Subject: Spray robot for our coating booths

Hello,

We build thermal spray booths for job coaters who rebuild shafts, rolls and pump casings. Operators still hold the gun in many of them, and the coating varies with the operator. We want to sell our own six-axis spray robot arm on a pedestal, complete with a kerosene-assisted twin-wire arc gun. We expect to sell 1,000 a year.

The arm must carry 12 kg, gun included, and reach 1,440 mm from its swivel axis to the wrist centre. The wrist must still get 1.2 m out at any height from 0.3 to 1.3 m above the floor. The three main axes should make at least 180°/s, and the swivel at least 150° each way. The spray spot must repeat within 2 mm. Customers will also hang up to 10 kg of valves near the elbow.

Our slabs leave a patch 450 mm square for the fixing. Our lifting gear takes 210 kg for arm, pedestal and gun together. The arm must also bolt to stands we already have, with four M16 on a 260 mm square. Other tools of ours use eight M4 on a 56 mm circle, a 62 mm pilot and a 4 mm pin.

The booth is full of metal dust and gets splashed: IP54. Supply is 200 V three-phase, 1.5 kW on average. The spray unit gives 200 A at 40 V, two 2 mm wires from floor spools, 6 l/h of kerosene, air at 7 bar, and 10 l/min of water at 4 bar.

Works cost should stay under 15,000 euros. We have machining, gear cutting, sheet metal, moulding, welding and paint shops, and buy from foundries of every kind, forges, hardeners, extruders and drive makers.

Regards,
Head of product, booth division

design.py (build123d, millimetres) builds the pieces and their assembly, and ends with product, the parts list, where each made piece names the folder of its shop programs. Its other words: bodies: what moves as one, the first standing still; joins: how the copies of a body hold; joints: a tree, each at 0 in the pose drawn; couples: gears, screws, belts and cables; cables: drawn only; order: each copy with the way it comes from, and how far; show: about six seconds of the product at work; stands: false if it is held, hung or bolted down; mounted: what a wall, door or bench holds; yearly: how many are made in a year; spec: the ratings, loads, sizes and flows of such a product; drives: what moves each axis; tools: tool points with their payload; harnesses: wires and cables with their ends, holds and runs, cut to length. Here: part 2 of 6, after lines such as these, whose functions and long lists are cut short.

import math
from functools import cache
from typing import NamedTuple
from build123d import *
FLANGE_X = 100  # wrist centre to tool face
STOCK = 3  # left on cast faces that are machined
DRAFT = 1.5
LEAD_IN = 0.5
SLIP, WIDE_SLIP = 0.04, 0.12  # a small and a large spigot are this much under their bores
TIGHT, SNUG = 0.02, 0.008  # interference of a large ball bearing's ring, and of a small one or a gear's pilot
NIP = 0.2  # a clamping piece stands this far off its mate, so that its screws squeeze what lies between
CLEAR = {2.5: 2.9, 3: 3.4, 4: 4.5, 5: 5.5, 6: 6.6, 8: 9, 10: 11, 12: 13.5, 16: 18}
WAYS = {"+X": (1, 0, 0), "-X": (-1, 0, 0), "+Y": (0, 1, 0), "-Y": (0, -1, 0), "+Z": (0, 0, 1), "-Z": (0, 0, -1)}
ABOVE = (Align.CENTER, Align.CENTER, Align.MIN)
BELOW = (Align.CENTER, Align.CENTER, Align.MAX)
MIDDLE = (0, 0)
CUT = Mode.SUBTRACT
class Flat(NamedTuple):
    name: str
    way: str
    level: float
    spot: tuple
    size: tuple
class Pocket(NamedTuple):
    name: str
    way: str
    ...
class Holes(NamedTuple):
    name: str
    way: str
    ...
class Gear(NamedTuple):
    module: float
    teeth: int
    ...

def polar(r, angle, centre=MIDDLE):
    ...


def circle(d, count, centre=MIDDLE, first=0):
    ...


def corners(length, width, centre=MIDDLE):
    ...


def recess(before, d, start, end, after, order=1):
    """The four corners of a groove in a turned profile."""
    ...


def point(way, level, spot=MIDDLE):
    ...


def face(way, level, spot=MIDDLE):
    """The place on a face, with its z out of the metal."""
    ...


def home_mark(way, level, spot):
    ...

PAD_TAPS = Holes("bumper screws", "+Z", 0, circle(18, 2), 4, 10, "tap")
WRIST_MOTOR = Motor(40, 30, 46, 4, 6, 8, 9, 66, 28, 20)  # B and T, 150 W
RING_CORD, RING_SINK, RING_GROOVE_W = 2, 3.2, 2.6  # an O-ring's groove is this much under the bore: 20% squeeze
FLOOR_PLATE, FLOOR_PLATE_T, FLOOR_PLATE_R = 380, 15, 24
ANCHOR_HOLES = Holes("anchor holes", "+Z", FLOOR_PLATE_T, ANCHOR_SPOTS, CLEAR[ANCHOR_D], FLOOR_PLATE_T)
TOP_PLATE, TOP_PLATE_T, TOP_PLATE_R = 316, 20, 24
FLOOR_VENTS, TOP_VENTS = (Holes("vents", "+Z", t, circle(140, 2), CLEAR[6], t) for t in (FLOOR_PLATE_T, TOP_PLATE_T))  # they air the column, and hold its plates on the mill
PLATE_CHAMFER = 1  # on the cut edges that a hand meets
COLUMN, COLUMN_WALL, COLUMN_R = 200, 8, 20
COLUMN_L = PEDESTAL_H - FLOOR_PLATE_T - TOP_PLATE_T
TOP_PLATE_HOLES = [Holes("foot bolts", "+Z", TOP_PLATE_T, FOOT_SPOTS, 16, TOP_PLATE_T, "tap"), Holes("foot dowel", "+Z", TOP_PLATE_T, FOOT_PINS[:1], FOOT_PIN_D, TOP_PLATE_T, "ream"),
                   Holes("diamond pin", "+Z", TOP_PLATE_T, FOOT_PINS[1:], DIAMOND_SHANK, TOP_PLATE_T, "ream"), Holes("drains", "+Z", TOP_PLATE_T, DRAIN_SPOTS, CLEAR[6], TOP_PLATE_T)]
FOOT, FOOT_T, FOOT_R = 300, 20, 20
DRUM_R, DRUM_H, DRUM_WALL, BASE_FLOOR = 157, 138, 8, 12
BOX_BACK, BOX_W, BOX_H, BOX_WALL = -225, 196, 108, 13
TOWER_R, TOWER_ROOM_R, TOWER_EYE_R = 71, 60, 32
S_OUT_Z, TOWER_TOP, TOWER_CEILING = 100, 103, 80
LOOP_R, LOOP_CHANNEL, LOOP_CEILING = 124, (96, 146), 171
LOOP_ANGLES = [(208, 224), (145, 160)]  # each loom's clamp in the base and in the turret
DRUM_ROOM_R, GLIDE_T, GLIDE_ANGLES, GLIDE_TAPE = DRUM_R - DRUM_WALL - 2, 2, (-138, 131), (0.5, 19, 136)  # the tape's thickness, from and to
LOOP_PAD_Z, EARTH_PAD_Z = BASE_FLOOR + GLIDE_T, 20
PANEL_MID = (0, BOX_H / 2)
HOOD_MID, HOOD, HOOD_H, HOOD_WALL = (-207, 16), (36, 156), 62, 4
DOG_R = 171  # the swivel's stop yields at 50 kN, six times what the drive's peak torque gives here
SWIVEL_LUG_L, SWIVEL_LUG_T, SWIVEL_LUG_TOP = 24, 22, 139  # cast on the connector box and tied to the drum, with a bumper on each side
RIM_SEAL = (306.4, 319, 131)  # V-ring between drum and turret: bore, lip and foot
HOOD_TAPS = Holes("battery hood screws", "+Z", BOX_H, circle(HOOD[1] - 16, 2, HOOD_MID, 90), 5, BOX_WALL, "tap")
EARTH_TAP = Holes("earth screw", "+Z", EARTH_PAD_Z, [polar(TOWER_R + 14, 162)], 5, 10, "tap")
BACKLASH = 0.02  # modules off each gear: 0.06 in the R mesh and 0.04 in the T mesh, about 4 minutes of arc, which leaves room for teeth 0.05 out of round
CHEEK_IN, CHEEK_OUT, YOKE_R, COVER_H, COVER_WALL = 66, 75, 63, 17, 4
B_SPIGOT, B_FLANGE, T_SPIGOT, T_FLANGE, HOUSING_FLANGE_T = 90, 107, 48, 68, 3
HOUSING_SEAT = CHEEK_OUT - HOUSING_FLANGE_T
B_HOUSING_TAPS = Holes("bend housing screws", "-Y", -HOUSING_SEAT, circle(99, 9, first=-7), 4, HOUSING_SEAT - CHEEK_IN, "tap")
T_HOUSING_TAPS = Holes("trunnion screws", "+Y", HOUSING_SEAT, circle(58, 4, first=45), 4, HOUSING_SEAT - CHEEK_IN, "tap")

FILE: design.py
# Input shafts of B and T; heights count outward from the wrist centre
INNER_BEARING, INNER_BEARING_Y, OUTER_BEARING, OUTER_BEARING_Y, RACEWAY = (17, 26, 5), 61.5, (15, 28, 7), 68.5, 0.7
CIRCLIP_Y, CIRCLIP_T, CIRCLIP_GROOVE = OUTER_BEARING_Y + OUTER_BEARING[2], 1.2, (29.4, 1.3)  # DIN 472, 28 mm
TRUNNION_BEARING, TRUNNION_Y = (35, 44, 5), 60
PULLEY_Y, NOSE_D, NOSE_Y, NOSE_L = 78, 6, 54, 7
FLAT_DEPTH = {6: 0.5, 8: 1}  # of the driving flat on a shaft of each diameter
SHAFT_END = CHEEK_OUT + WRIST_MOTOR.shaft_l
INPUT_BORE = [(OUTER_BEARING[1], 78.5, 0.3), (OUTER_BEARING[1], CIRCLIP_Y + CIRCLIP_GROOVE[1]), (CIRCLIP_GROOVE[0], CIRCLIP_Y + CIRCLIP_GROOVE[1]), (CIRCLIP_GROOVE[0], CIRCLIP_Y), (OUTER_BEARING[1], CIRCLIP_Y),
              (OUTER_BEARING[1], OUTER_BEARING_Y - 0.5), (INNER_BEARING[1] - SNUG, OUTER_BEARING_Y - 0.5, 0.3), (INNER_BEARING[1] - SNUG, INNER_BEARING_Y), (23.5, INNER_BEARING_Y), (23.5, TRUNNION_Y)]
TRUNNION = [(TRUNNION_BEARING[0] - 0.01, TRUNNION_Y, LEAD_IN), (TRUNNION_BEARING[0] - 0.01, 65), (38, 65), (38, CHEEK_IN), (T_SPIGOT - SLIP, CHEEK_IN, LEAD_IN), (T_SPIGOT - SLIP, HOUSING_SEAT),
            (T_FLANGE, HOUSING_SEAT), (T_FLANGE, CHEEK_OUT), (36, CHEEK_OUT), (36, 78.5, LEAD_IN), *INPUT_BORE]
BEND_PILOT, BEND_WAVE_Y = 44, 47
BEND_HOUSING = [(BEND_PILOT - SLIP, TRUNNION_Y, LEAD_IN), (BEND_PILOT - SLIP, CHEEK_IN), (B_SPIGOT - WIDE_SLIP, CHEEK_IN, LEAD_IN), (B_SPIGOT - WIDE_SLIP, HOUSING_SEAT),
                (B_FLANGE, HOUSING_SEAT), (B_FLANGE, CHEEK_OUT), (33, CHEEK_OUT), (33, 78.5, LEAD_IN), *INPUT_BORE]
INPUT_SHAFT = [(0, NOSE_Y), (NOSE_D - 0.01, NOSE_Y, 0.3), (NOSE_D - 0.01, NOSE_Y + NOSE_L), (INNER_BEARING[0] + 0.01, NOSE_Y + NOSE_L, LEAD_IN), (INNER_BEARING[0] + 0.01, INNER_BEARING_Y + INNER_BEARING[2]),
               (19, INNER_BEARING_Y + INNER_BEARING[2]), (19, OUTER_BEARING_Y), (OUTER_BEARING[0] + 0.01, OUTER_BEARING_Y), (OUTER_BEARING[0] + 0.01, PULLEY_Y - 0.5, LEAD_IN),
               (WRIST_MOTOR.shaft, PULLEY_Y - 0.5), (WRIST_MOTOR.shaft, SHAFT_END, 0.3), (0, SHAFT_END)]
INPUT_SHAFT_CUTS = [Pocket("pulley flat", "+Z", SHAFT_END, (WRIST_MOTOR.shaft / 2 - FLAT_DEPTH[WRIST_MOTOR.shaft] + 4, 0), (8, 16, 3.5), SHAFT_END - PULLEY_Y),
                    Holes("pulley screw", "+Z", SHAFT_END, [MIDDLE], 3, 8, "tap"),
                    Pocket("gear flat", "-Z", NOSE_Y, (NOSE_D / 2 - FLAT_DEPTH[NOSE_D] + 4, 0), (8, 16, 3.5), NOSE_L), Holes("gear screw", "-Z", NOSE_Y, [MIDDLE], 3, 8, "tap")]
BEND_UNIT = {"flange": 90, "race": 72, "circle": 84, "out_circle": 61, "bore": 51, "length": 20}  # size 20 flat strain-wave unit
BEND_UNIT_HOLES = Holes("reducer screws", "+Z", CHEEK_OUT, circle(BEND_UNIT["circle"], 12), CLEAR[3], CHEEK_OUT - CHEEK_IN)
B_GREASE_OUT = Holes("bend grease outlet", "+Z", CHEEK_OUT, [(19, 0)], 4, CHEEK_OUT - TRUNNION_Y - 2, "tap")
BEND_HOUSING_CUTS = [BEND_UNIT_HOLES, B_GREASE_OUT, Holes("fixing screws", "+Z", CHEEK_OUT, B_HOUSING_TAPS.spots, CLEAR[4], HOUSING_FLANGE_T)]
TRUNNION_CUTS = [Holes("fixing screws", "+Z", CHEEK_OUT, T_HOUSING_TAPS.spots, CLEAR[4], HOUSING_FLANGE_T)]

# ---------------------------------------------------------------- wrist
WRIST_BORE, WRIST_R, WRIST_BACK, WRIST_FRONT = 50, 64, -32, 82
B_OUT_Y, BEND_FLANGE_D, BEND_FLANGE_T = BEND_UNIT["length"] - CHEEK_IN, 88, 8
B_EAR_Y, T_EAR_Y, T_EAR_FACE = B_OUT_Y + BEND_FLANGE_T, 65, CHEEK_IN - 2
RING_GEAR, T_PINION = Gear(1, 73, 50, 60, -0.4), Gear(1, 14, 49.5, 60.5, 0.4)
BEVEL_MODULE, BEVEL_PINION_TEETH, BEVEL_WHEEL_TEETH, BEVEL_FACE = 1, 15, 30, 5
BEVEL_HUB, SHIM = 10.4, 0.3  # a shim behind each bevel gear is chosen to set its mesh
LAYSHAFT = (RING_GEAR.module * (RING_GEAR.teeth + T_PINION.teeth) / 2, 0)
LAY_BEARING, LAY_BEARING_X, BEVEL_ROOM = (8, 16, 5), (16, 21), 32
GEAR_FLOOR, GEAR_RECESS, LAY_SHOULDER = T_PINION.start - 0.5, 3.5, LAY_BEARING_X[1] + LAY_BEARING[2]
NEEDLE_BEARING = (12, 16, 10)  # HK1210, right behind the pinion's teeth, for 1.3 kN at peak torque
FLANGE_BEARING, FLANGE_BEARING_X = (90, 106, 8), 76  # crossed rollers
FLANGE_SEAL, FLANGE_SEAL_X, HUB_SEAL = (100, 110, 5), 89, (55, 65, 8)
NEEDLE_X, HUB_SEAL_X = GEAR_FLOOR - NEEDLE_BEARING[2], GEAR_FLOOR - HUB_SEAL[2]
WRIST_SHELL = [(22, WRIST_BACK - STOCK), (31, WRIST_BACK - STOCK), (33, 26), (44, 47, 6), (54, 47.5, 3), (WRIST_R, 56, 8), (WRIST_R, WRIST_FRONT + STOCK), (47, WRIST_FRONT + STOCK), (47, 56), (22, 56)]
WRIST_WEB = [(-8, -30), (54, -60), (54, 60), (-8, 30)]
# The bend flange is screwed to the reducer from its output side, and then to the wrist
BEND_SPIGOT, BEND_OUT_PILOT, GREASE_ROOM_D = 36, 52, 24
BEND_FLANGE = [(GREASE_ROOM_D, -B_EAR_Y - 2), (BEND_SPIGOT - SLIP, -B_EAR_Y - 2, LEAD_IN), (BEND_SPIGOT - SLIP, -B_EAR_Y), (BEND_FLANGE_D, -B_EAR_Y, LEAD_IN), (BEND_FLANGE_D, -B_OUT_Y, LEAD_IN),
               (BEND_OUT_PILOT, -B_OUT_Y, LEAD_IN), (BEND_OUT_PILOT, -B_OUT_Y - 2.5), (GREASE_ROOM_D, -B_OUT_Y - 2.5)]
BEND_OUT_SEATS = Holes("screw heads", "-Z", -B_EAR_Y, circle(BEND_UNIT["out_circle"], 8, first=22.5), 8, 4.5, "sink")
BEND_FLANGE_TAPS = Holes("wrist screws", "-Z", -B_EAR_Y, [spot for first in (74, 90, 106) for spot in circle(79, 2, first=first)], 4, BEND_FLANGE_T, "tap")
BEND_FLANGE_CUTS = [BEND_OUT_SEATS, Holes("reducer screws", "-Z", -B_EAR_Y, BEND_OUT_SEATS.spots, CLEAR[4], BEND_FLANGE_T), BEND_FLANGE_TAPS]
EAR_SEATS = Holes("screw heads", "+Y", 25, BEND_FLANGE_TAPS.spots, 8, 53, "sink")
# The flange bearing sits in an eccentric ring, which is turned until the ring gear runs free at its tightest place, and fixed with retaining compound
MESH_RING_D, MESH_RING_THROW = 112, 0.1
MESH_RING = [(FLANGE_BEARING[1] - 1, FLANGE_BEARING_X), (MESH_RING_D - SLIP, FLANGE_BEARING_X, 0.3), (MESH_RING_D - SLIP, WRIST_FRONT), (FLANGE_BEARING[1] - 1, WRIST_FRONT)]
MESH_RING_CUTS = [Pocket("bearing seat", "+Z", WRIST_FRONT, (0, -MESH_RING_THROW), FLANGE_BEARING[1], WRIST_FRONT - FLANGE_BEARING_X + 0.5, FLANGE_BEARING[1] - 2, True),
                  Holes("pin spanner", "+Z", WRIST_FRONT, circle(MESH_RING_D - 2.6, 2), 1.3, 2.5)]
B_GREASE_IN = Holes("bend grease inlet", "-X", WRIST_BACK, [(-31, 0)], 6, 18, "tap")
T_GREASE = [Holes(name, way, side * z, [spot], 6, depth, "tap") for way, side in (("+Z", 1), ("-Z", -1))
            for name, z, spot, depth in (("bevel grease port", 27, (-10, LAYSHAFT[0]), 11.5), ("ring gear grease port", WRIST_R, (67, 0), 14))]
HOLDER_TAPS = Holes("seal holder screws", "+X", WRIST_FRONT, circle(119, 4, first=45), 3, 9, "tap")
WRIST_CUTS = [
    Flat("front face", "+X", WRIST_FRONT, MIDDLE, (2 * WRIST_R + 4, 2 * WRIST_R + 4)),
    Pocket("flange bearing seat", "+X", WRIST_FRONT, (0, MESH_RING_THROW), MESH_RING_D, WRIST_FRONT - FLANGE_BEARING_X, 90, True), HOLDER_TAPS,
    Pocket("gear room", "+X", FLANGE_BEARING_X, MIDDLE, 101, FLANGE_BEARING_X - GEAR_FLOOR - GEAR_RECESS, 42),
    Pocket("room for the ring gear", "+X", GEAR_FLOOR + GEAR_RECESS, MIDDLE, 80, GEAR_RECESS, 42), Pocket("room for the pinion", "+X", FLANGE_BEARING_X, LAYSHAFT, 19, FLANGE_BEARING_X - GEAR_FLOOR),
    Pocket("hub seal seat", "+X", GEAR_FLOOR, MIDDLE, HUB_SEAL[1], HUB_SEAL[2], 42, True),
    Holes("needle bearing seat", "+X", GEAR_FLOOR, [LAYSHAFT], NEEDLE_BEARING[1] - 0.03, NEEDLE_BEARING[2], "ream"),  # R6, as a drawn cup takes in light metal
    Pocket("cable bore, front", "+X", HUB_SEAL_X, MIDDLE, WRIST_BORE, 24, 42),
    Flat("back face", "-X", WRIST_BACK, (10, 0), (116, 72)),
    Pocket("cable bore, back", "-X", WRIST_BACK, MIDDLE, WRIST_BORE, 56, 42),
    Pocket("bevel room", "-X", WRIST_BACK, LAYSHAFT, BEVEL_ROOM, LAY_BEARING_X[0] - 1 - WRIST_BACK, 0, True),
    Pocket("pinion bearing seat", "-X", LAY_BEARING_X[0] - 1, LAYSHAFT, LAY_BEARING[1] - SNUG, LAY_SHOULDER - LAY_BEARING_X[0] + 1, 0, True),
    Holes("pinion shaft way", "-X", LAY_SHOULDER, [LAYSHAFT], NEEDLE_BEARING[0] + 1, NEEDLE_X - LAY_SHOULDER),
    Pocket("room for the bend reducer", "-Y", B_OUT_Y - 5, MIDDLE, BEND_UNIT["flange"] + 2, 5, 80),
    Pocket("bend flange face", "-Y", B_OUT_Y, MIDDLE, BEND_FLANGE_D + 1, BEND_FLANGE_T),
    Pocket("bend flange pilot", "-Y", B_EAR_Y, MIDDLE, BEND_SPIGOT, 2.5, 0, True),
    Pocket("grease room", "-Y", B_EAR_Y + 2.5, MIDDLE, GREASE_ROOM_D, 7.5), B_GREASE_IN,
    Holes("bend flange screws", "-Y", B_EAR_Y, EAR_SEATS.spots, CLEAR[4], 11), EAR_SEATS,
    Flat("trunnion face", "+Y", T_EAR_FACE, (12, 0), (100, 60)),
    Pocket("trunnion bearing seat", "+Y", T_EAR_FACE, MIDDLE, TRUNNION_BEARING[1] - TIGHT, T_EAR_FACE - TRUNNION_Y, 0, True),
    Pocket("bevel pinion way", "+Y", TRUNNION_Y, MIDDLE, 40, 6), home_mark("+Y", WRIST_R, (70, 0))]
SEAL_HOLDER = [(FLANGE_BEARING[1] + SLIP, WRIST_FRONT + NIP, 0.3), (2 * WRIST_R, WRIST_FRONT + NIP, LEAD_IN), (2 * WRIST_R, FLANGE_SEAL_X + FLANGE_SEAL[2], LEAD_IN), (FLANGE_SEAL[1], FLANGE_SEAL_X + FLANGE_SEAL[2], LEAD_IN),
               (FLANGE_SEAL[1], FLANGE_SEAL_X), (102, FLANGE_SEAL_X), (102, FLANGE_BEARING_X + FLANGE_BEARING[2]), (FLANGE_BEARING[1] + SLIP, FLANGE_BEARING_X + FLANGE_BEARING[2])]
HOLDER_SEATS = Holes("screw heads", "+Z", FLANGE_SEAL_X + FLANGE_SEAL[2], HOLDER_TAPS.spots, 6, 3.5, "sink")
SEAL_HOLDER_CUTS = [HOLDER_SEATS, Holes("screw holes", "+Z", FLANGE_SEAL_X + 1.5, HOLDER_TAPS.spots, CLEAR[3], 8.5), home_mark("+Z", HOLDER_SEATS.level, (0, 59))]
TOOL_PILOT, TOOL_STEP = 62, 5
TOOL_FLANGE = [(WRIST_BORE, FLANGE_BEARING_X + 2, LEAD_IN), (FLANGE_BEARING[0], FLANGE_BEARING_X + 2, LEAD_IN), (FLANGE_BEARING[0], FLANGE_BEARING_X + FLANGE_BEARING[2]), (95, FLANGE_BEARING_X + FLANGE_BEARING[2]), (95, 86),
               (FLANGE_SEAL[0], 86, 1), (FLANGE_SEAL[0], FLANGE_X - TOOL_STEP, LEAD_IN), (TOOL_PILOT - SLIP, FLANGE_X - TOOL_STEP), (TOOL_PILOT - SLIP, FLANGE_X, 0.3), (WRIST_BORE, FLANGE_X, 0.3)]
TOOL_TAPS = Holes("tool screws", "+Z", FLANGE_X, circle(56, 8, first=22.5), 4, 8, "tap")
TOOL_PIN = Holes("tool dowel", "+Z", FLANGE_X, [(0, 28)], 4, 6, "ream")
FLANGE_SEATS = Holes("screw heads", "+Z", FLANGE_X - TOOL_STEP, circle(79, 8), 8, 4.5, "sink")
TOOL_FLANGE_CUTS = [TOOL_TAPS, TOOL_PIN, FLANGE_SEATS, Holes("ring gear screws", "+Z", FLANGE_X - TOOL_STEP - 4.5, FLANGE_SEATS.spots, CLEAR[4], 12.5), home_mark("+Z", FLANGE_SEATS.level, (0, 46.5))]
FLANGE_LIGHTENING = Holes("lightening holes", "-Z", FLANGE_BEARING_X + 2, circle(72, 8, first=22.5), 12, 10)
# Nothing on the ring gear stands above the roots of its teeth, so the hob runs through. Its pilot is pressed into a clamp ring, which is screwed to it and holds the flange bearing
RING_NECK, RING_COLLAR, RING_PILOT = (57, 65), (69, 71), 54  # diameter and end of the neck and of the collar
CLAMP_RING_D, CLAMP_RING_X = 95, (RING_COLLAR[1], FLANGE_BEARING_X + 2 - NIP)
RING_GEAR_BLANK = [(WRIST_BORE, HUB_SEAL_X + 0.5, LEAD_IN), (HUB_SEAL[0], HUB_SEAL_X + 0.5, 1), (HUB_SEAL[0], RING_GEAR.start), (RING_GEAR.tip, RING_GEAR.start, 0.3), (RING_GEAR.tip, RING_GEAR.end), (RING_NECK[0], RING_GEAR.end), RING_NECK,
                   (RING_COLLAR[0], RING_NECK[1]), RING_COLLAR, (RING_PILOT + SNUG, RING_COLLAR[1]), (RING_PILOT + SNUG, CLAMP_RING_X[1], 0.3), (WRIST_BORE, CLAMP_RING_X[1], LEAD_IN)]
RING_GEAR_TAPS = Holes("clamp ring screws", "+Z", RING_COLLAR[1], circle(63, 8, first=22.5), 3, RING_COLLAR[1] - RING_NECK[1], "tap")
CLAMP_RING = [(RING_PILOT, CLAMP_RING_X[0], LEAD_IN), (CLAMP_RING_D, CLAMP_RING_X[0], LEAD_IN), (CLAMP_RING_D, FLANGE_BEARING_X), (FLANGE_BEARING[0] + SNUG, FLANGE_BEARING_X),
              (FLANGE_BEARING[0] + SNUG, CLAMP_RING_X[1], 0.3), (RING_PILOT, CLAMP_RING_X[1], 0.3)]
CLAMP_RING_TAPS = Holes("flange screws", "+Z", CLAMP_RING_X[1], FLANGE_SEATS.spots, 4, CLAMP_RING_X[1] - CLAMP_RING_X[0], "tap")
CLAMP_RING_SEATS = Holes("screw heads", "+Z", CLAMP_RING_X[1], RING_GEAR_TAPS.spots, 6, 3.5, "sink")
CLAMP_RING_CUTS = [CLAMP_RING_SEATS, Holes("ring gear screws", "+Z", CLAMP_RING_X[1], RING_GEAR_TAPS.spots, CLEAR[3], CLAMP_RING_TAPS.depth), CLAMP_RING_TAPS]
LAY_END, LAY_SEAT = 6, LAY_BEARING[0] + SNUG
PINION_SHAFT = [(0, LAY_END), (LAY_SEAT, LAY_END, 0.3), (LAY_SEAT, LAY_SHOULDER), (10, LAY_SHOULDER), (10, LAY_SHOULDER + 1), (NEEDLE_BEARING[0], LAY_SHOULDER + 3), (NEEDLE_BEARING[0], T_PINION.start),
                (T_PINION.tip, T_PINION.start), (T_PINION.tip, T_PINION.end, 0.3), (0, T_PINION.end)]
PINION_SHAFT_CUTS = [Pocket("wheel flat", "-Z", LAY_END, (LAY_BEARING[0] / 2 - FLAT_DEPTH[LAY_BEARING[0]] + 4, 0), (8, 16, 3.5), LAY_BEARING_X[0] - LAY_END), Holes("wheel screw", "-Z", LAY_END, [MIDDLE], 3, 8, "tap")]
HOOD_CUTS = [Flat("rim", "-Z", BOX_H, HOOD_MID, (HOOD[0] + 4, HOOD[1] + 4)), Holes("screw seats", "+Z", BOX_H + HOOD_H, HOOD_TAPS.spots, 10, 1.5, "sink"),
             Holes("screw holes", "-Z", BOX_H, HOOD_TAPS.spots, 6, HOOD_H)]

# ---------------------------------------------------------------- spray gun
ADAPTER_R, ADAPTER_L, ADAPTER_TOP, ADAPTER_UNDER = 38, 190, 6, -4
FEED_BACK, FEED_FRONT, FEED_NEAR, FEED_FAR, FEED_LID_T, FEED_FLOOR, FEED_WALL = 78, 195, -34, 37, 4, 6, 14
FEED_SIDE = [(FEED_BACK + 8, ADAPTER_TOP, 3), (FEED_FRONT, ADAPTER_TOP, 3), (FEED_FRONT, 142, 6), (150, 146, 6), (140, 124, 10), (FEED_BACK, 120, 6), (FEED_BACK, 30, 10)]
FEED_MOTOR_Z, FEED_MOTOR_D, FEED_MOTOR_L = 78, 66, 88
FEED_ROLL_D, WIRE_Y, CONDUIT_D = 30, 24, 6
FEED_NIP, FEED_RISE, CONDUIT_END, WIRE_LINER_START = (150, 56), 12, 122, 162  # the wires pass the rolls rising toward the barrel
FEED_ROLL_AT = polar(FEED_ROLL_D / 2 + 0.5, 90 + FEED_RISE, FEED_NIP)
BARREL_Z, HEAD_PLATE_T = 120, 5
HEAD_D, HEAD_BACK, HEAD_FRONT, JACKET_D, JACKET_FRONT = 64, FEED_FRONT + HEAD_PLATE_T, 264, 48, 436
TIP_HOLDER, TIP_HOLDER_T, NOZZLE_X, MUZZLE_X, ARC_X, WIRE_ANGLE = (94, 56, 16), 16, 504, 530, 544, 30
GUIDE_D, GUIDE_WALL, GUIDE_BEND_R, GUIDE_Y, SLEEVE_D, WIRE_LINER = 10, 2.5, 80, 36, 12, (4.7, 2.6)
GUIDE_KNEE = ARC_X - GUIDE_Y / math.tan(math.radians(WIRE_ANGLE))
TIP_GAP, TIP_L, TIP_STUD, TIP_D, TIP_BORE = 18, 21, 7, 8, 2.1  # the contact tips end 9 off the axis, beside the jet, which only the wires enter


def on_wire(back, side):
    """The point on a wire so far before the arc."""
    return (*polar(back, 180 - side * WIRE_ANGLE, (ARC_X, 0)), BARREL_Z)


def on_feed(x, side):
    """The point at this x on a wire's straight way through the feed housing."""
    return x, side * WIRE_Y, FEED_NIP[1] + (x - FEED_NIP[0]) * math.tan(math.radians(FEED_RISE))


def guide_path(side, start=FEED_FRONT + 1.5, short=0):
    return [on_feed(start, side), on_feed(226, side), (350, side * GUIDE_Y, BARREL_Z), (GUIDE_KNEE, side * GUIDE_Y, BARREL_Z), on_wire(TIP_GAP + TIP_L + short, side)]


ADAPTER_HOLES = Holes("flange screws", "+Z", ADAPTER_TOP, TOOL_TAPS.spots, CLEAR[4], ADAPTER_TOP)
FEED_FOOT = (138, 0)
FEED_FOOT_TAPS = Holes("adapter screws", "-Z", ADAPTER_TOP, corners(72, 44, FEED_FOOT), 6, 16.5, "tap")
ADAPTER_CUTS = [Pocket("flange pilot", "-Z", ADAPTER_UNDER, MIDDLE, TOOL_PILOT, -ADAPTER_UNDER, 0, True), Pocket("cable bore", "-Z", 0, MIDDLE, 46, ADAPTER_TOP + 1),
                ADAPTER_HOLES._replace(way="-Z", level=0), Holes("dowel", "-Z", 0, [(-28, 0)], 4, ADAPTER_TOP, "ream"),
                Holes("gun screws", "-Z", ADAPTER_UNDER, FEED_FOOT_TAPS.spots, CLEAR[6], ADAPTER_TOP - ADAPTER_UNDER),
                Pocket("lightening window", "-Z", ADAPTER_UNDER, FEED_FOOT, (54, 54, 10), ADAPTER_TOP - ADAPTER_UNDER + 0.5)]  # under the feed housing
# Each guide is silver-soldered into its terminal in a jig that holds both its ends. The terminal is screwed to the feed housing and takes the wire's thrust; the cable's crimped lug is bolted to it.
TERMINAL, TERMINAL_Z = (15, 20), (15, 78)
TERMINAL_FRONT, TERMINAL_MID = FEED_FRONT + TERMINAL[0], (FEED_FRONT + TERMINAL[0] / 2, 0)
TERMINAL_SEATS = Holes("screw heads", "+X", TERMINAL_FRONT, [(0, 22), (0, 37)], 9.5, 5.5, "sink")
LUG_TAP = Holes("cable lug screw", "+X", TERMINAL_FRONT, [(0, 51)], 8, TERMINAL[0], "tap")
LUG_PALM, LUG_BARREL, LUG_L, LUG_WASHER, ARC_CABLE_D = (20, 4), (10, 14), 37, (8.4, 18, 2), 13  # tubular lug for 50 mm2 and M8
TERMINAL_CUTS = [TERMINAL_SEATS, Holes("fixing screws", "+X", TERMINAL_FRONT, TERMINAL_SEATS.spots, CLEAR[5], TERMINAL[0]), LUG_TAP]
TERMINAL_BORE = (on_feed(TERMINAL_FRONT + 2, 0), on_feed(FEED_FRONT - 2, 0), GUIDE_D + 0.1)
TERMINAL_TAPS = Holes("terminal screws", "+X", FEED_FRONT, [(side * WIRE_Y, z) for side in (-1, 1) for _, z in TERMINAL_SEATS.spots], 5, 12, "tap")
# An insulating shroud gives each pole a closed room. It parts on the cables' axes, and its lid squeezes their jackets by 1 mm
SHROUD_W, SHROUD_Z, SHROUD_FLOOR, SHROUD_LID_T, SHROUD_FRONT = 78, (ADAPTER_UNDER, 84), 9, 11, TERMINAL_FRONT + LUG_BARREL[1] / 2
SHROUD = [(*p, 8) for p in corners(SHROUD_W, SHROUD_Z[1] - SHROUD_Z[0], (0, sum(SHROUD_Z) / 2))]


def pole_rooms(name, way, width, low, high, depth, r=4.4):
    """A pocket for each pole in the shroud's parting face."""
    return [Pocket(name, way, SHROUD_FRONT, (side * WIRE_Y, (low + high) / 2), (width, high - low, r), depth) for side in (-1, 1)]


CABLE_GRIPS = [Pocket("cable grip", "-Z", SHROUD_Z[0], (SHROUD_FRONT, side * WIRE_Y), ARC_CABLE_D - 1, SHROUD_FLOOR - SHROUD_Z[0] + 0.5) for side in (-1, 1)]
SHROUD_TAPS = Holes("shroud screws", "+X", FEED_FRONT, [(0, 16), (0, 76)], 5, FEED_WALL, "tap")
SHROUD_SEATS = TERMINAL_SEATS._replace(level=SHROUD_FRONT, spots=SHROUD_TAPS.spots)
SHROUD_LID_TAPS = Holes("lid screws", "+X", SHROUD_FRONT, [(0, 3), (0, 64)], 5, 16, "tap")
SHROUD_LID_SEATS = TERMINAL_SEATS._replace(level=SHROUD_FRONT + SHROUD_LID_T, spots=SHROUD_LID_TAPS.spots)
SHROUD_HOLLOW = Pocket("hollow between the poles", "+X", SHROUD_FRONT, (0, 40), (17, 32, 4.4), SHROUD_FRONT - FEED_FRONT + 0.5)
SHROUD_CUTS = [*pole_rooms("room for a terminal", "+X", TERMINAL[1] + 3, SHROUD_FLOOR, TERMINAL_Z[1] + 1.5, SHROUD_HOLLOW.depth), SHROUD_HOLLOW,
               SHROUD_SEATS, Holes("screw holes", "+X", SHROUD_FRONT, SHROUD_TAPS.spots, CLEAR[5], SHROUD_FRONT - FEED_FRONT), SHROUD_LID_TAPS, *CABLE_GRIPS]
SHROUD_LID_CUTS = [*pole_rooms("room for a lug", "-X", TERMINAL[1] + 3, SHROUD_FLOOR, 60, SHROUD_LID_T - 3), SHROUD_HOLLOW._replace(way="-X", depth=SHROUD_LID_T - 3),
                   *pole_rooms("notch for a guide", "-X", SLEEVE_D + 2, 63, SHROUD_Z[1] + 8, SHROUD_LID_T + 0.5, 5),
                   Holes("screw holes", "-X", SHROUD_FRONT, SHROUD_LID_TAPS.spots, CLEAR[5], SHROUD_LID_T), SHROUD_LID_SEATS, *CABLE_GRIPS]
FEED_LID_TAPS = Holes("lid screws", "-Y", FEED_NEAR, [(92, 17), (150, 14), (187, 30), (188, 80), (187, 120), (158, 139), (104, 116.5)], 4, 10, "tap")
# A second lid opens on the far wire's collet, rolls and liner
FAR_LID = [(*p, 6) for p in corners(84, 96, (152, 58))]
FAR_LID_TAPS = Holes("far lid screws", "+Y", FEED_FAR, [(118, 17), (164, 17), (188, 84), (118, 99)], 4, 10, "tap")
FEED_DRIVE_HOLES = Holes("drive screws", "+Y", FEED_FAR, [(104, 64), (104, 94)], CLEAR[5], FEED_FLOOR)
BURNER_TAPS = Holes("housing screws", "-Z", HEAD_BACK, [(-11, -23), (11, -23)], 6, 16, "tap")
BURNER_HOLES = Holes("burner screws", "+X", FEED_FRONT, [(y, BARREL_Z + z) for y, z in BURNER_TAPS.spots], CLEAR[6], FEED_WALL)
STAY_TAPS = BURNER_TAPS._replace(name="stay screws", spots=[(-18, 13), (18, 13)])
STAY_HOLES = Holes("stay screws", "+X", FEED_FRONT, [(y, BARREL_Z + z) for y, z in STAY_TAPS.spots], CLEAR[6], 39)
STAY_SEATS = Holes("stay heads", "-X", FEED_FRONT - STAY_HOLES.depth - 18, STAY_HOLES.spots, 14, 18, "sink")
BURNER_WASHER = (6.4, 12, 1.6)
FEED_CUTS = [
    Pocket("roll room", "-Y", FEED_NEAR, (FEED_FRONT - FEED_WALL - 47.5, 68), (95, 86, 9.5), FEED_FAR - FEED_NEAR - FEED_FLOOR),
    Pocket("motor notch", "-Y", FEED_NEAR, (FEED_BACK + 4, FEED_MOTOR_Z + 5), (34, 41, 9.5), 15.5 - FEED_NEAR), FEED_LID_TAPS,
    Pocket("far window", "+Y", FEED_FAR, (FEED_FRONT - FEED_WALL - 33.5, 58.5), (67, 67, 9.5), FEED_FLOOR + 0.5), FEED_DRIVE_HOLES, FAR_LID_TAPS]
FEED_JIG_HOLES = [FEED_FOOT_TAPS, BURNER_HOLES, STAY_HOLES, TERMINAL_TAPS, SHROUD_TAPS]

WIRE_WAYS = [(on_feed(start, side), on_feed(end, side), d) for side in (-1, 1) for start, end, d in ((FEED_BACK - 1, FEED_BACK + 10, CONDUIT_D + 0.5), (FEED_FRONT + 1, FEED_FRONT - FEED_WALL - 2, 5))]
HEAD_PLATE = (72, 66, 8)  # a stainless heat break, open behind the head
HEAD_PLATE_OPENINGS = [Holes("screw holes", "+Z", HEAD_BACK, BURNER_TAPS.spots + STAY_TAPS.spots, CLEAR[6], HEAD_PLATE_T), Holes("air gap", "+Z", HEAD_BACK, [MIDDLE], 28, HEAD_PLATE_T)]

# The burner takes 6 l/h of kerosene and 25 g/s of air at 7 bar, which is 0.8 of the fuel that this air could burn.
# The throat chokes at 5.7 bar absolute, and the jet leaves at Mach 1.8
BARREL_BORE, CHAMBER_FLOOR, LINER_BORE, THROAT, NOZZLE_D, NECK_D = 34, HEAD_BACK + 18, 22, (8.5, NOZZLE_X - 24, NOZZLE_X - 20), 10, 24
PORT_PITCH, PLUG_REACH, STUD_L = 1, 19, 6  # M10 x 1 ports: a spark plug of 19 reach, and hose studs that seal on a spot face
COOLING_BORE, AIR_RING_X = 25, HEAD_FRONT - 14
BURNER_HEAD = [(0, HEAD_BACK), (HEAD_D, HEAD_BACK, 1), (HEAD_D, HEAD_FRONT, LEAD_IN), (BARREL_BORE + 2, HEAD_FRONT), (BARREL_BORE, HEAD_FRONT - 2.5), (BARREL_BORE, AIR_RING_X), (COOLING_BORE, AIR_RING_X, 1),
               (COOLING_BORE, CHAMBER_FLOOR), (0, CHAMBER_FLOOR)]
PLUG_X = 234
PLUG_PORT = Holes("spark plug", "+Y", HEAD_D / 2 - 3.5, [(0, PLUG_X)], 10, 17.5, "tap", PORT_PITCH)
AIR_INLET = Holes("air", "-Y", 1.5 - HEAD_D / 2, [(0, AIR_RING_X + 1)], 10, 13, "tap", PORT_PITCH)
FUEL_INLET = Holes("fuel", "+X", HEAD_D / 2 - 1.5, [(0, HEAD_BACK + 9)], 10, 8, "tap", PORT_PITCH)  # on the far side, away from the arc terminals
NOZZLE_TAP, NOZZLE_SEAL = Holes("fuel nozzle", "+Z", CHAMBER_FLOOR, [MIDDLE], 8, 11, "tap", PORT_PITCH), (8.2, 11.5, 1)  # the nozzle seals on a DIN 7603 ring, and clamps nothing else
JACKET_TAPS = Holes("jacket screws", "+Z", HEAD_FRONT, circle(56, 4, first=45), 4, 10, "tap")
BURNER_CUTS = [Holes("plug seat", "+Y", HEAD_D / 2, PLUG_PORT.spots, 22, 3.5, "sink"), PLUG_PORT, Holes("air fitting seat", "-Y", -HEAD_D / 2, AIR_INLET.spots, 17, 1.5, "sink"), AIR_INLET,
               Holes("fuel fitting seat", "+X", HEAD_D / 2, FUEL_INLET.spots, 17, 1.5, "sink"), FUEL_INLET, Holes("fuel gallery", "+X", FUEL_INLET.level, [(0, HEAD_BACK + 7)], 4, FUEL_INLET.level),
               NOZZLE_TAP, JACKET_TAPS, BURNER_TAPS, STAY_TAPS]
# The air enters a ring at the flame tube's mouth and runs back along the tube at 50 m/s, in a gap of 0.7, which holds the wall under 650 C. It then swirls in round the fuel spray;
# an eighth goes straight in at the mouth. A spring washer seats the mouth in the water-cooled liner and takes up the tube's growth, and the plug clocks it
FLAME_TUBE_D, FLAME_FOOT, FLAME_DOME, FLAME_MOUTH = (20, 23.6), CHAMBER_FLOOR + 2, CHAMBER_FLOOR + 7, (24, HEAD_FRONT - 6)
FLAME_SKIRT, FLAME_SPRING = (18, COOLING_BORE - 0.2), (19, 24, 0.5, 2.3)  # bore and diameter; the washer's also with thickness and free height
SWIRL_CUP, SWIRL_OFFSET, SWIRL_FLAT = (18, FLAME_DOME + 6), 6.5, 8.5  # bore and end of the thicker wall; a swirl hole and its spot face, from the axis
IGNITER_HOLE_D, IGNITER_OFFSET = 10.5, 0.1  # the hole lies toward the mouth, so that the hot tube grows back past the plug without touching it
FLAME_TUBE = [(NOZZLE_TAP.d + 0.2, FLAME_DOME - 2), (FLAME_SKIRT[0], FLAME_DOME - 2), (FLAME_SKIRT[0], FLAME_FOOT), (FLAME_SKIRT[1], FLAME_FOOT, 0.3), (FLAME_SKIRT[1], FLAME_DOME - 1), (FLAME_TUBE_D[1], FLAME_DOME - 1),
              (FLAME_TUBE_D[1], FLAME_MOUTH[1], 0.2), (FLAME_TUBE_D[0], FLAME_MOUTH[1]), (FLAME_TUBE_D[0], SWIRL_CUP[1]), SWIRL_CUP, (SWIRL_CUP[0], FLAME_DOME), (NOZZLE_TAP.d + 0.2, FLAME_DOME)]
SWIRL_HOLES = [Holes("swirl hole", way, sum(WAYS[way]) * SWIRL_FLAT, [(side * SWIRL_OFFSET, FLAME_DOME + 3)], 2.2, 4.5) for way, side in (("+Y", 1), ("-X", 1), ("-Y", -1), ("+X", -1))]
FLAME_PORTS = [*[Holes("spot face", hole.way, sum(WAYS[hole.way]) * FLAME_TUBE_D[1] / 2, hole.spots, 3, FLAME_TUBE_D[1] / 2 - SWIRL_FLAT, "sink") for hole in SWIRL_HOLES], *SWIRL_HOLES,
               Holes("igniter hole", "+Y", FLAME_TUBE_D[1] / 2, [(0, PLUG_X + IGNITER_OFFSET)], IGNITER_HOLE_D, 4),
               *[Holes("dilution hole", way, sum(WAYS[way]) * FLAME_TUBE_D[1] / 2, [(0, 252)], 1.5, 3) for way in ("+X", "-X")]]
# The water enters at the rear port, runs back outside the baffle, forward along the liner right to the nozzle's seal, and back between the baffle and the cap's wall to the front port.
# The jacket's flange clamps the liner's collar to the head, and the nozzle slides in its seal as the liner warms
CAP_BACK, JACKET_NOSE, JACKET_FLANGE, LINER_BACK, LINER_COLLAR = JACKET_FRONT + TIP_HOLDER_T, 40, HEAD_FRONT + 8, HEAD_FRONT - 9, (39, HEAD_FRONT + 4)
WATER_WAY = (26, HEAD_FRONT + 13, NOZZLE_X - 8)  # diameter, from, to
BAFFLE_D, BAFFLE_SEAT, OUTLET_ROOM = (28, 30), (BARREL_BORE, 408), (32, WATER_WAY[2])
LINER_GROOVES = [(seat - RING_SINK, x, x + RING_GROOVE_W) for seat, x in ((BARREL_BORE, HEAD_FRONT - 6.5), (BARREL_BORE, HEAD_FRONT + 8), (NECK_D, NOZZLE_X - 4.5))]
THROAT_CONE = 118
CHAMBER_END = THROAT[1] - (LINER_BORE - THROAT[0]) / 2 / math.tan(math.radians(THROAT_CONE / 2))
LINER = [(FLAME_MOUTH[0], LINER_BACK, 1), (BARREL_BORE - 0.1, LINER_BACK, LEAD_IN), (BARREL_BORE - 0.1, HEAD_FRONT), (LINER_COLLAR[0], HEAD_FRONT), LINER_COLLAR, (BARREL_BORE - 0.1, LINER_COLLAR[1]),
         (BARREL_BORE - 0.1, WATER_WAY[1]), WATER_WAY[:2], (WATER_WAY[0], WATER_WAY[2] - 3), (NECK_D - 0.1, WATER_WAY[2] - 1), (NECK_D - 0.1, NOZZLE_X, 0.3), (NOZZLE_D, NOZZLE_X),
         THROAT[::2], THROAT[:2], (LINER_BORE, CHAMBER_END), (LINER_BORE, FLAME_MOUTH[1]), FLAME_MOUTH]
BAFFLE_LAND = (BARREL_BORE - 0.15, BAFFLE_SEAT[1] - 14, BAFFLE_SEAT[1])
BAFFLE = [(BAFFLE_D[0], WATER_WAY[1] + 0.3), (BAFFLE_D[1], WATER_WAY[1] + 0.3, 0.3), *recess(BAFFLE_D[1], *BAFFLE_LAND, BAFFLE_D[1]), (BAFFLE_D[1], WATER_WAY[2] - 2, 0.3), (BAFFLE_D[0], WATER_WAY[2] - 2)]
BAFFLE_PORTS = [Holes("water ports", way, BAFFLE_D[1] / 2, [(0, WATER_WAY[1] + 6)], 8, BAFFLE_D[1]) for way in ("+X", "+Y")]
SEAL_RAMP = 2.8  # 20 degrees, ISO 3601-2
SEAL_LEAD_IN = [(NECK_D, OUTLET_ROOM[1] + SEAL_RAMP), (NECK_D + 2, OUTLET_ROOM[1])]
JACKET_END, NOSE_GAP = CAP_BACK + 16, 0.5  # the nose ends open inside the cap, short of its step
JACKET = [(LINER_COLLAR[0] + 0.5, HEAD_FRONT + NIP, LEAD_IN), (HEAD_D, HEAD_FRONT + NIP, LEAD_IN), (HEAD_D, JACKET_FLANGE, LEAD_IN), (JACKET_D, JACKET_FLANGE), (JACKET_D, JACKET_FRONT, LEAD_IN),
          (JACKET_NOSE - 0.1, JACKET_FRONT), (JACKET_NOSE - 0.1, JACKET_END - SEAL_RAMP), (JACKET_NOSE - 2, JACKET_END), (OUTLET_ROOM[0], JACKET_END, LEAD_IN), (OUTLET_ROOM[0], BAFFLE_SEAT[1]), BAFFLE_SEAT,
          (BARREL_BORE, LINER_COLLAR[1] + 2.5), (BARREL_BORE + 2, LINER_COLLAR[1]), (LINER_COLLAR[0] + 0.5, LINER_COLLAR[1])]
JACKET_PORTS = Holes("cooling water", "-Y", 1.5 - JACKET_D / 2, [(0, 378), (0, 425)], 10, 8, "tap", PORT_PITCH)
# Two set screws in the tip holder, with thread lock, pass through the cap's tail into dimples in the jacket. They clock both, and hold the cap against the water's push.
CAP_TAIL, CAP_SCREW_X, DIMPLE = (44, CAP_BACK - 13), CAP_BACK - 6.5, 1.5
CAP_PIN_HOLES = [Holes("set screw hole", way, side * CAP_TAIL[0] / 2, [(0, CAP_SCREW_X)], 5.1, (CAP_TAIL[0] - JACKET_NOSE) / 2 + DIMPLE, "sink") for way, side in (("+Y", 1), ("-Y", -1))]
JACKET_HOLES = Holes("flange screws", "-Z", HEAD_FRONT + NIP, JACKET_TAPS.spots, CLEAR[4], JACKET_FLANGE - HEAD_FRONT - NIP)
JACKET_CUTS = [Holes("fitting seats", "-Y", -JACKET_D / 2, JACKET_PORTS.spots, 17, 1.5, "sink"), JACKET_PORTS, JACKET_HOLES, *CAP_PIN_HOLES]
# A web in the cap is the tip block: each contact tip goes through an alumina bush there into its guide, so that one piece aims both wires
CAP_WEB, JET_WAY, TIP_BUSH = (NOZZLE_X + 1, 515, 522), 18, (11, 8.5, 13, 1.5)  # the web's back and the ends of its conical front; diameter and length of a bush's shank and of its collar
# The cap is water-cooled: it closes the water way close behind its web, with one O-ring on the jacket's nose and one on the liner's neck
CAP_GROOVE = (JACKET_NOSE - 0.1 + RING_SINK, CAP_BACK + 7, CAP_BACK + 7 + RING_GROOVE_W)
NOZZLE_CAP = [(JACKET_NOSE, CAP_TAIL[1] + 0.5, LEAD_IN), (CAP_TAIL[0] - 0.1, CAP_TAIL[1] + 0.5, LEAD_IN), (CAP_TAIL[0] - 0.1, CAP_BACK), (54, CAP_BACK), (54, CAP_BACK + 14, 1), (50, CAP_BACK + 14),
              (50, MUZZLE_X - 4), (47, MUZZLE_X), (44, MUZZLE_X, LEAD_IN), (44, CAP_WEB[2]), (JET_WAY, CAP_WEB[1]), (JET_WAY, CAP_WEB[0]), (NECK_D, CAP_WEB[0]),
              *SEAL_LEAD_IN, OUTLET_ROOM, (OUTLET_ROOM[0], JACKET_END + NOSE_GAP, LEAD_IN), (JACKET_NOSE, JACKET_END + NOSE_GAP)]
GUIDE_ROOM = (SLEEVE_D + 3, 27)  # diameter and depth of the slanted pocket that a guide's end is laid into from the side


def tip_seat(side):
    """The tilt that turns one wire's way through the cap crosswise, and the seat of its bush in the cap so tilted."""
    tilt, way, back = (0, side * (WIRE_ANGLE - 90), 0), "+X" if side > 0 else "-X", TIP_GAP + TIP_L - TIP_BUSH[3]
    x, _, z = (Rot(*tilt) * Pos(0, 0, ARC_X)).position
    return tilt, [Pocket("room for the guide's end", way, x + side * (back + GUIDE_ROOM[1]), (0, z), *GUIDE_ROOM), Holes("bush seat", way, x + side * back, [(0, z)], TIP_BUSH[0], TIP_BUSH[1], "ream")]


CAP_TAPS = [Holes("set screw", way, BARREL_Z + side * TIP_HOLDER[1] / 2, [(CAP_SCREW_X, 0)], 5, 7, "tap") for way, side in (("+Z", 1), ("-Z", -1))]
GUIDE_BUSH = (16, 10, 19, 14)  # diameter and length of its shank and of its collar
TIP_HOLDER_CUTS = [Pocket("seat of the cap", "+X", CAP_BACK, (0, BARREL_Z), CAP_TAIL[0], CAP_BACK - CAP_TAIL[1]), Pocket("barrel bore", "+X", CAP_TAIL[1], (0, BARREL_Z), JACKET_NOSE, CAP_TAIL[1] - JACKET_FRONT + 1),
                   *[Pocket("seat of a bush", "+X", CAP_BACK, (side * GUIDE_Y, BARREL_Z), GUIDE_BUSH[0], TIP_HOLDER_T + 0.5) for side in (-1, 1)],
                   *[Pocket("way in for a guide", "+X", CAP_BACK, (side * (GUIDE_Y + 8), BARREL_Z), (20, GUIDE_BUSH[0] - 1.5, 4.5), TIP_HOLDER_T + 0.5) for side in (-1, 1)]]  # the soft bush squeezes through


# ================================================================ modelling helpers
def corner_arcs(points):
    """(start, end, centre, signed radius) at each of the (u, v) or (u, v, radius) corners; a radius shrinks where its sides are short."""
    spots, count = [Vector(p[:2]) for p in points], len(points)
    sides = [spots[(k + 1) % count] - spots[k] for k in range(count)]
    turns = [math.tan(math.atan2(sides[k - 1].cross(sides[k]).Z, sides[k - 1].dot(sides[k])) / 2) for k in range(count)]
    legs = [abs(t) * p[2] if len(p) > 2 else 0 for p, t in zip(points, turns)]
    room = [min(1, (sides[k].length - 0.1) / (legs[k] + legs[(k + 1) % count] + 1e-9)) for k in range(count)]
    arcs = []
    for k, spot in enumerate(spots):
        leg, way = legs[k] * min(room[k - 1], room[k]), sides[k - 1].normalized()
        r = leg / turns[k] if leg else 0
        arcs.append((spot - way * leg, spot + sides[k].normalized() * leg, spot - way * leg + Vector(-way.Y, way.X) * r, r))
    return arcs


def outline(points):
    """A sketch through (u, v) or (u, v, corner radius) points."""
    arcs = corner_arcs(points)
    with BuildSketch(mode=Mode.PRIVATE) as sketch:
        with BuildLine():
            for (start, end, _, r), following in zip(arcs, arcs[1:] + arcs[:1]):
                if r:
                    RadiusArc(start, end, -r)
                Line(end, following[0])
        make_face()
    return sketch.face()


def across(axis, level):
    """The plane at this level whose u and v are the other two coordinates."""
    return {"X": Plane.YZ.offset(level), "Y": Plane.XZ.offset(-level), "Z": Plane.XY.offset(level)}[axis]


def slab(shape, axis, start, end, edge=0, taper=0, mode=Mode.ADD):
    """Extrudes an outline along an axis; "edge" rounds the far end, or (near, far) both."""
    flat = outline(shape) if isinstance(shape, list) else shape
    way = Vector(WAYS["+" + axis]) * math.copysign(1, end - start)
    with BuildPart(mode=Mode.PRIVATE) as body:
        extrude(across(axis, start) * flat, abs(end - start), dir=way)
        if taper:
            draft([f for f in body.faces() if abs(f.normal_at().dot(way)) < 0.1], Plane(point("+" + axis, start), z_dir=way), taper)
        for k, r in zip((0, -1), edge if isinstance(edge, tuple) else (0, edge)):
            if r:
                fillet(body.faces().sort_by(Axis((0, 0, 0), way))[k].edges(), r)
    add(body.part, mode=mode)


def parted(shape, axis, start, parting, end, edge):
    """A slab that is widest at a parting between its ends; "edge" rounds the far end."""
    slab(shape, axis, parting, start, 0, DRAFT)
    slab(shape, axis, parting, end, edge, DRAFT)


def disc(r, centre=MIDDLE):
    return Pos(*centre) * Face(Wire.make_circle(r))


def box(length, width, centre=MIDDLE, r=0):
    return [(*p, r) if r else p for p in corners(length, width, centre)]


def sector(r0, r1, a0, a1, centre=MIDDLE):
    mid, out = (a0 + a1) / 2, 1 / math.cos(math.radians(a1 - a0) / 2)
    return [(*polar(r, a, centre), corner) for r, a, corner in ((r0, a0, 3), (r1, a0, 3), (r1 * out, mid, r1 * 0.7), (r1, a1, 3), (r0, a1, 3), (r0 * out, mid, r0 * 0.7))]


def rod(start, end, d, mode=Mode.ADD):
    way = Vector(end) - Vector(start)
    with Locations(Plane(start, z_dir=way)):
        Cylinder(d / 2, way.length, align=ABOVE, mode=mode)


def chamfered(profile):
    """(radius, height) points of a turned profile."""
    plain, out = [Vector(p[0] / 2, p[1]) for p in profile], []
    for k, p in enumerate(profile):
        near = (plain[k - 1], plain[(k + 1) % len(plain)])
        out += [plain[k] + (q - plain[k]).normalized() * p[2] for q in near] if len(p) > 2 else [plain[k]]
    return [(p.X, p.Y) for p in out]


def turn(profile, mode=Mode.ADD):
    revolve(Plane.XZ * outline(chamfered(profile)), Axis.Z, mode=mode)


def tube(bore, d, start, end, edge=0, mode=Mode.ADD):
    turn([(dia, z, edge) if edge and dia else (dia, z) for dia, z in ((bore, start), (d, start), (d, end), (bore, end))], mode)


def flowing(rows, count=24, mode=Mode.ADD, taper=0):
    """Lofts rounded rectangles along z, at even steps on curves that pass through the rows without overshoot; with a taper they widen toward +y."""
    rates = [[(v - u) / (b[0] - a[0]) for u, v in zip(a, b)] for a, b in zip(rows, rows[1:])]
    slopes = [rates[0], *([2 * p * q / (p + q) if p * q > 0 else 0 for p, q in zip(a, b)] for a, b in zip(rates, rates[1:])), rates[-1]]
    sections = []
    for i in range(count):
        z = rows[0][0] + (rows[-1][0] - rows[0][0]) * i / (count - 1)
        k = max(j for j in range(len(rates)) if rows[j][0] <= z)
        h = rows[k + 1][0] - rows[k][0]
        t = (z - rows[k][0]) / h
        _, x0, x1, y0, y1, r = [(1 - t) ** 2 * ((1 + 2 * t) * a + t * h * p) + t * t * ((3 - 2 * t) * b + (t - 1) * h * q) for a, b, p, q in zip(rows[k], rows[k + 1], slopes[k], slopes[k + 1])]
        lean = (y1 - y0) / 2 * math.tan(math.radians(taper))
        sections.append(across("Z", z) * outline([(x0 + lean, y0, r), (x1 - lean, y0, r), (x1 + lean, y1, r), (x0 - lean, y1, r)]))
    loft(sections, mode=mode)


def core_drill(holes):
    """The drill that goes before a tap or reamer."""
    return round(holes.d - (holes.pitch if holes.kind == "tap" else 0.5 if holes.d > 13 else 0.2) + 0.001, 1)


def core_depth(holes):
    """How deep a tapped or reamed hole is drilled."""
    return holes.depth + (3 * holes.pitch if holes.kind == "tap" else 1)


def cutter(f):
    """The metal that one feature takes away, above its own origin for a flat and below it for a pocket or hole."""
    with BuildPart(mode=Mode.PRIVATE) as room:
        if isinstance(f, Flat):
            Box(*f.size, STOCK + 2, align=ABOVE)
        elif isinstance(f, Holes):
            Cylinder(f.d / 2, f.depth, align=BELOW)
            if f.kind in ("tap", "ream"):
                Cylinder(core_drill(f) / 2, core_depth(f), align=BELOW)
        elif isinstance(f.size, tuple):
            extrude(outline(box(*f.size[:2], r=f.size[2])), f.depth, dir=WAYS["-Z"])
        else:
            Cylinder(f.size / 2, f.depth, align=BELOW)
            if f.fit:
                Cone(f.size / 2, f.size / 2 + LEAD_IN, LEAD_IN, align=BELOW)
    return room.part


def machine(features, places=(Pos(),)):
    """Cuts faces, pockets and holes in the piece that is being built, at each of the places."""
    if features and places:
        add([place * face(f.way, f.level, spot) * room for f in features for room in [cutter(f)] for place in places for spot in (f.spots if isinstance(f, Holes) else [f.spot])], mode=CUT)


def core_out(features, names, taper=0):
    """Casts these round pockets, smaller by the machining stock."""
    for f in features:
        if f.name in names:
            out = sum(WAYS[f.way])
            slab(disc(f.size / 2 - STOCK, f.spot), f.way[1], f.level + out * (STOCK + 1), f.level + out * (STOCK - f.depth), 0, taper, CUT)


def flank(module, teeth, shift=0):
    """(radius, half the tooth's angle) along a 20 degree involute, from root to tip."""
    r, pressure = module * teeth / 2, math.radians(20)
    base, root, tip = r * math.cos(pressure), r - module * (1.25 - shift), r + module * (1 + shift)
    half = module * (math.pi / 2 + 2 * shift * math.tan(pressure) - BACKLASH) / 2 / r + math.tan(pressure) - pressure
    start = max(base, root + module / 4)
    radii = [root] + [start + (tip - start) * (k / 4) ** 1.5 for k in range(5)]
    return [(q, math.degrees(half - math.tan(a) + a)) for q in radii for a in [math.acos(min(base / q, 1))]]


def cut_teeth(gear):
    """Cuts the gaps of a spur gear; a tooth stands on +x."""
    side, step = flank(gear.module, gear.teeth, gear.shift), 360 / gear.teeth
    side.append((side[-1][0] + 0.3, side[-1][1]))
    left, right = [polar(r, a) for r, a in side], [polar(r, step - a) for r, a in side]
    with BuildSketch(mode=Mode.PRIVATE) as gap:
        with BuildLine():
            Spline(left[1:-1])
            Spline(right[1:-1])
            Polyline(left[1], left[0], right[0], right[1])
            Polyline(left[-2], left[-1], right[-1], right[-2])
        make_face()
    with Locations((0, 0, gear.start)), PolarLocations(0, gear.teeth):
        add(Solid.extrude(gap.face(), (0, 0, gear.end - gear.start)), mode=CUT)


def turned(profile, features=(), gear=None):
    with BuildPart() as piece:
        turn(profile)
        machine(features)
        if gear:
            cut_teeth(gear)
    return piece.part


def machined(casting, features, stops=()):
    with BuildPart() as piece:
        add(casting)
        machine(features)
        machine([PAD_TAPS], [stop.seat for stop in stops])
    return piece.part


def through(holes, thickness):
    """Clearance holes in a sheet that lies on these tapped holes."""
    return Holes(holes.name, holes.way, holes.level + (thickness if holes.way[0] == "+" else -thickness), holes.spots, CLEAR[holes.d], thickness)


# ================================================================ pedestal
def make_floor_plate():
    with BuildPart() as plate:
        with BuildSketch():
            RectangleRounded(FLOOR_PLATE, FLOOR_PLATE, FLOOR_PLATE_R)
        extrude(amount=FLOOR_PLATE_T)
        chamfer(plate.edges().group_by(Axis.Z)[-1], PLATE_CHAMFER)
        machine([ANCHOR_HOLES, FLOOR_VENTS])
    return plate.part


def make_column():
    with BuildPart() as column:
        with BuildSketch():
            RectangleRounded(COLUMN, COLUMN, COLUMN_R)
            RectangleRounded(COLUMN - 2 * COLUMN_WALL, COLUMN - 2 * COLUMN_WALL, COLUMN_R - COLUMN_WALL, mode=CUT)
        extrude(amount=COLUMN_L)
    return column.part


def make_top_plate():
    with BuildPart() as plate:
        with BuildSketch():
            RectangleRounded(TOP_PLATE, TOP_PLATE, TOP_PLATE_R)
        extrude(amount=TOP_PLATE_T)
        chamfer(plate.edges().filter_by(Plane.XY), PLATE_CHAMFER)
        machine([*TOP_PLATE_HOLES, TOP_VENTS])
    return plate.part


# ================================================================ base
@cache
def base_skin():
    with BuildPart() as skin:
        slab(box(FOOT, FOOT, r=FOOT_R), "Z", -STOCK, FOOT_T, 3, DRAFT)
        slab(disc(DRUM_R), "Z", -STOCK, DRUM_H, 2, DRAFT)
        slab(box(120, BOX_W, (BOX_BACK - STOCK - 2 + 60, 0), 6), "Z", -STOCK, BOX_H + STOCK, 0, 1)
        slab(box(SWIVEL_LUG_L, SWIVEL_LUG_T + 2 * STOCK, (-DOG_R - 2.5, 0), 2), "Z", BOX_H, SWIVEL_LUG_TOP, 0, 1)
        slab(box(14, SWIVEL_LUG_T + STOCK, (-DRUM_R - 1, 0)), "Z", BOX_H, RIM_SEAL[2] - 3, 0, 1)
    return skin.part


def base_casting():
    with BuildPart() as casting:
        add(base_skin())
        revolve(Plane.XZ * outline([(TOWER_R, BASE_FLOOR, 6), (DRUM_ROOM_R, BASE_FLOOR, 6), (DRUM_ROOM_R, DRUM_H + 1), (0, DRUM_H + 1), (0, -STOCK - 1), (TOWER_ROOM_R, -STOCK - 1), (TOWER_ROOM_R, TOWER_CEILING - STOCK),
                                    (TOWER_EYE_R, TOWER_CEILING - STOCK), (TOWER_EYE_R, TOWER_TOP + STOCK), (TOWER_R, TOWER_TOP + STOCK)]), Axis.Z, mode=CUT)
        slab(box(BOX_W - 2 * BOX_WALL - 4, BOX_H - 2 * BOX_WALL, PANEL_MID, 12), "X", BOX_BACK - 10, -100, mode=CUT)
        for spot, r, top in (*[(polar(LOOP_R, angle), 21, LOOP_PAD_Z) for angle, _ in LOOP_ANGLES], (EARTH_TAP.spots[0], 10, EARTH_PAD_Z)):
            slab(disc(r, spot), "Z", BASE_FLOOR - 1, top)
    return casting.part
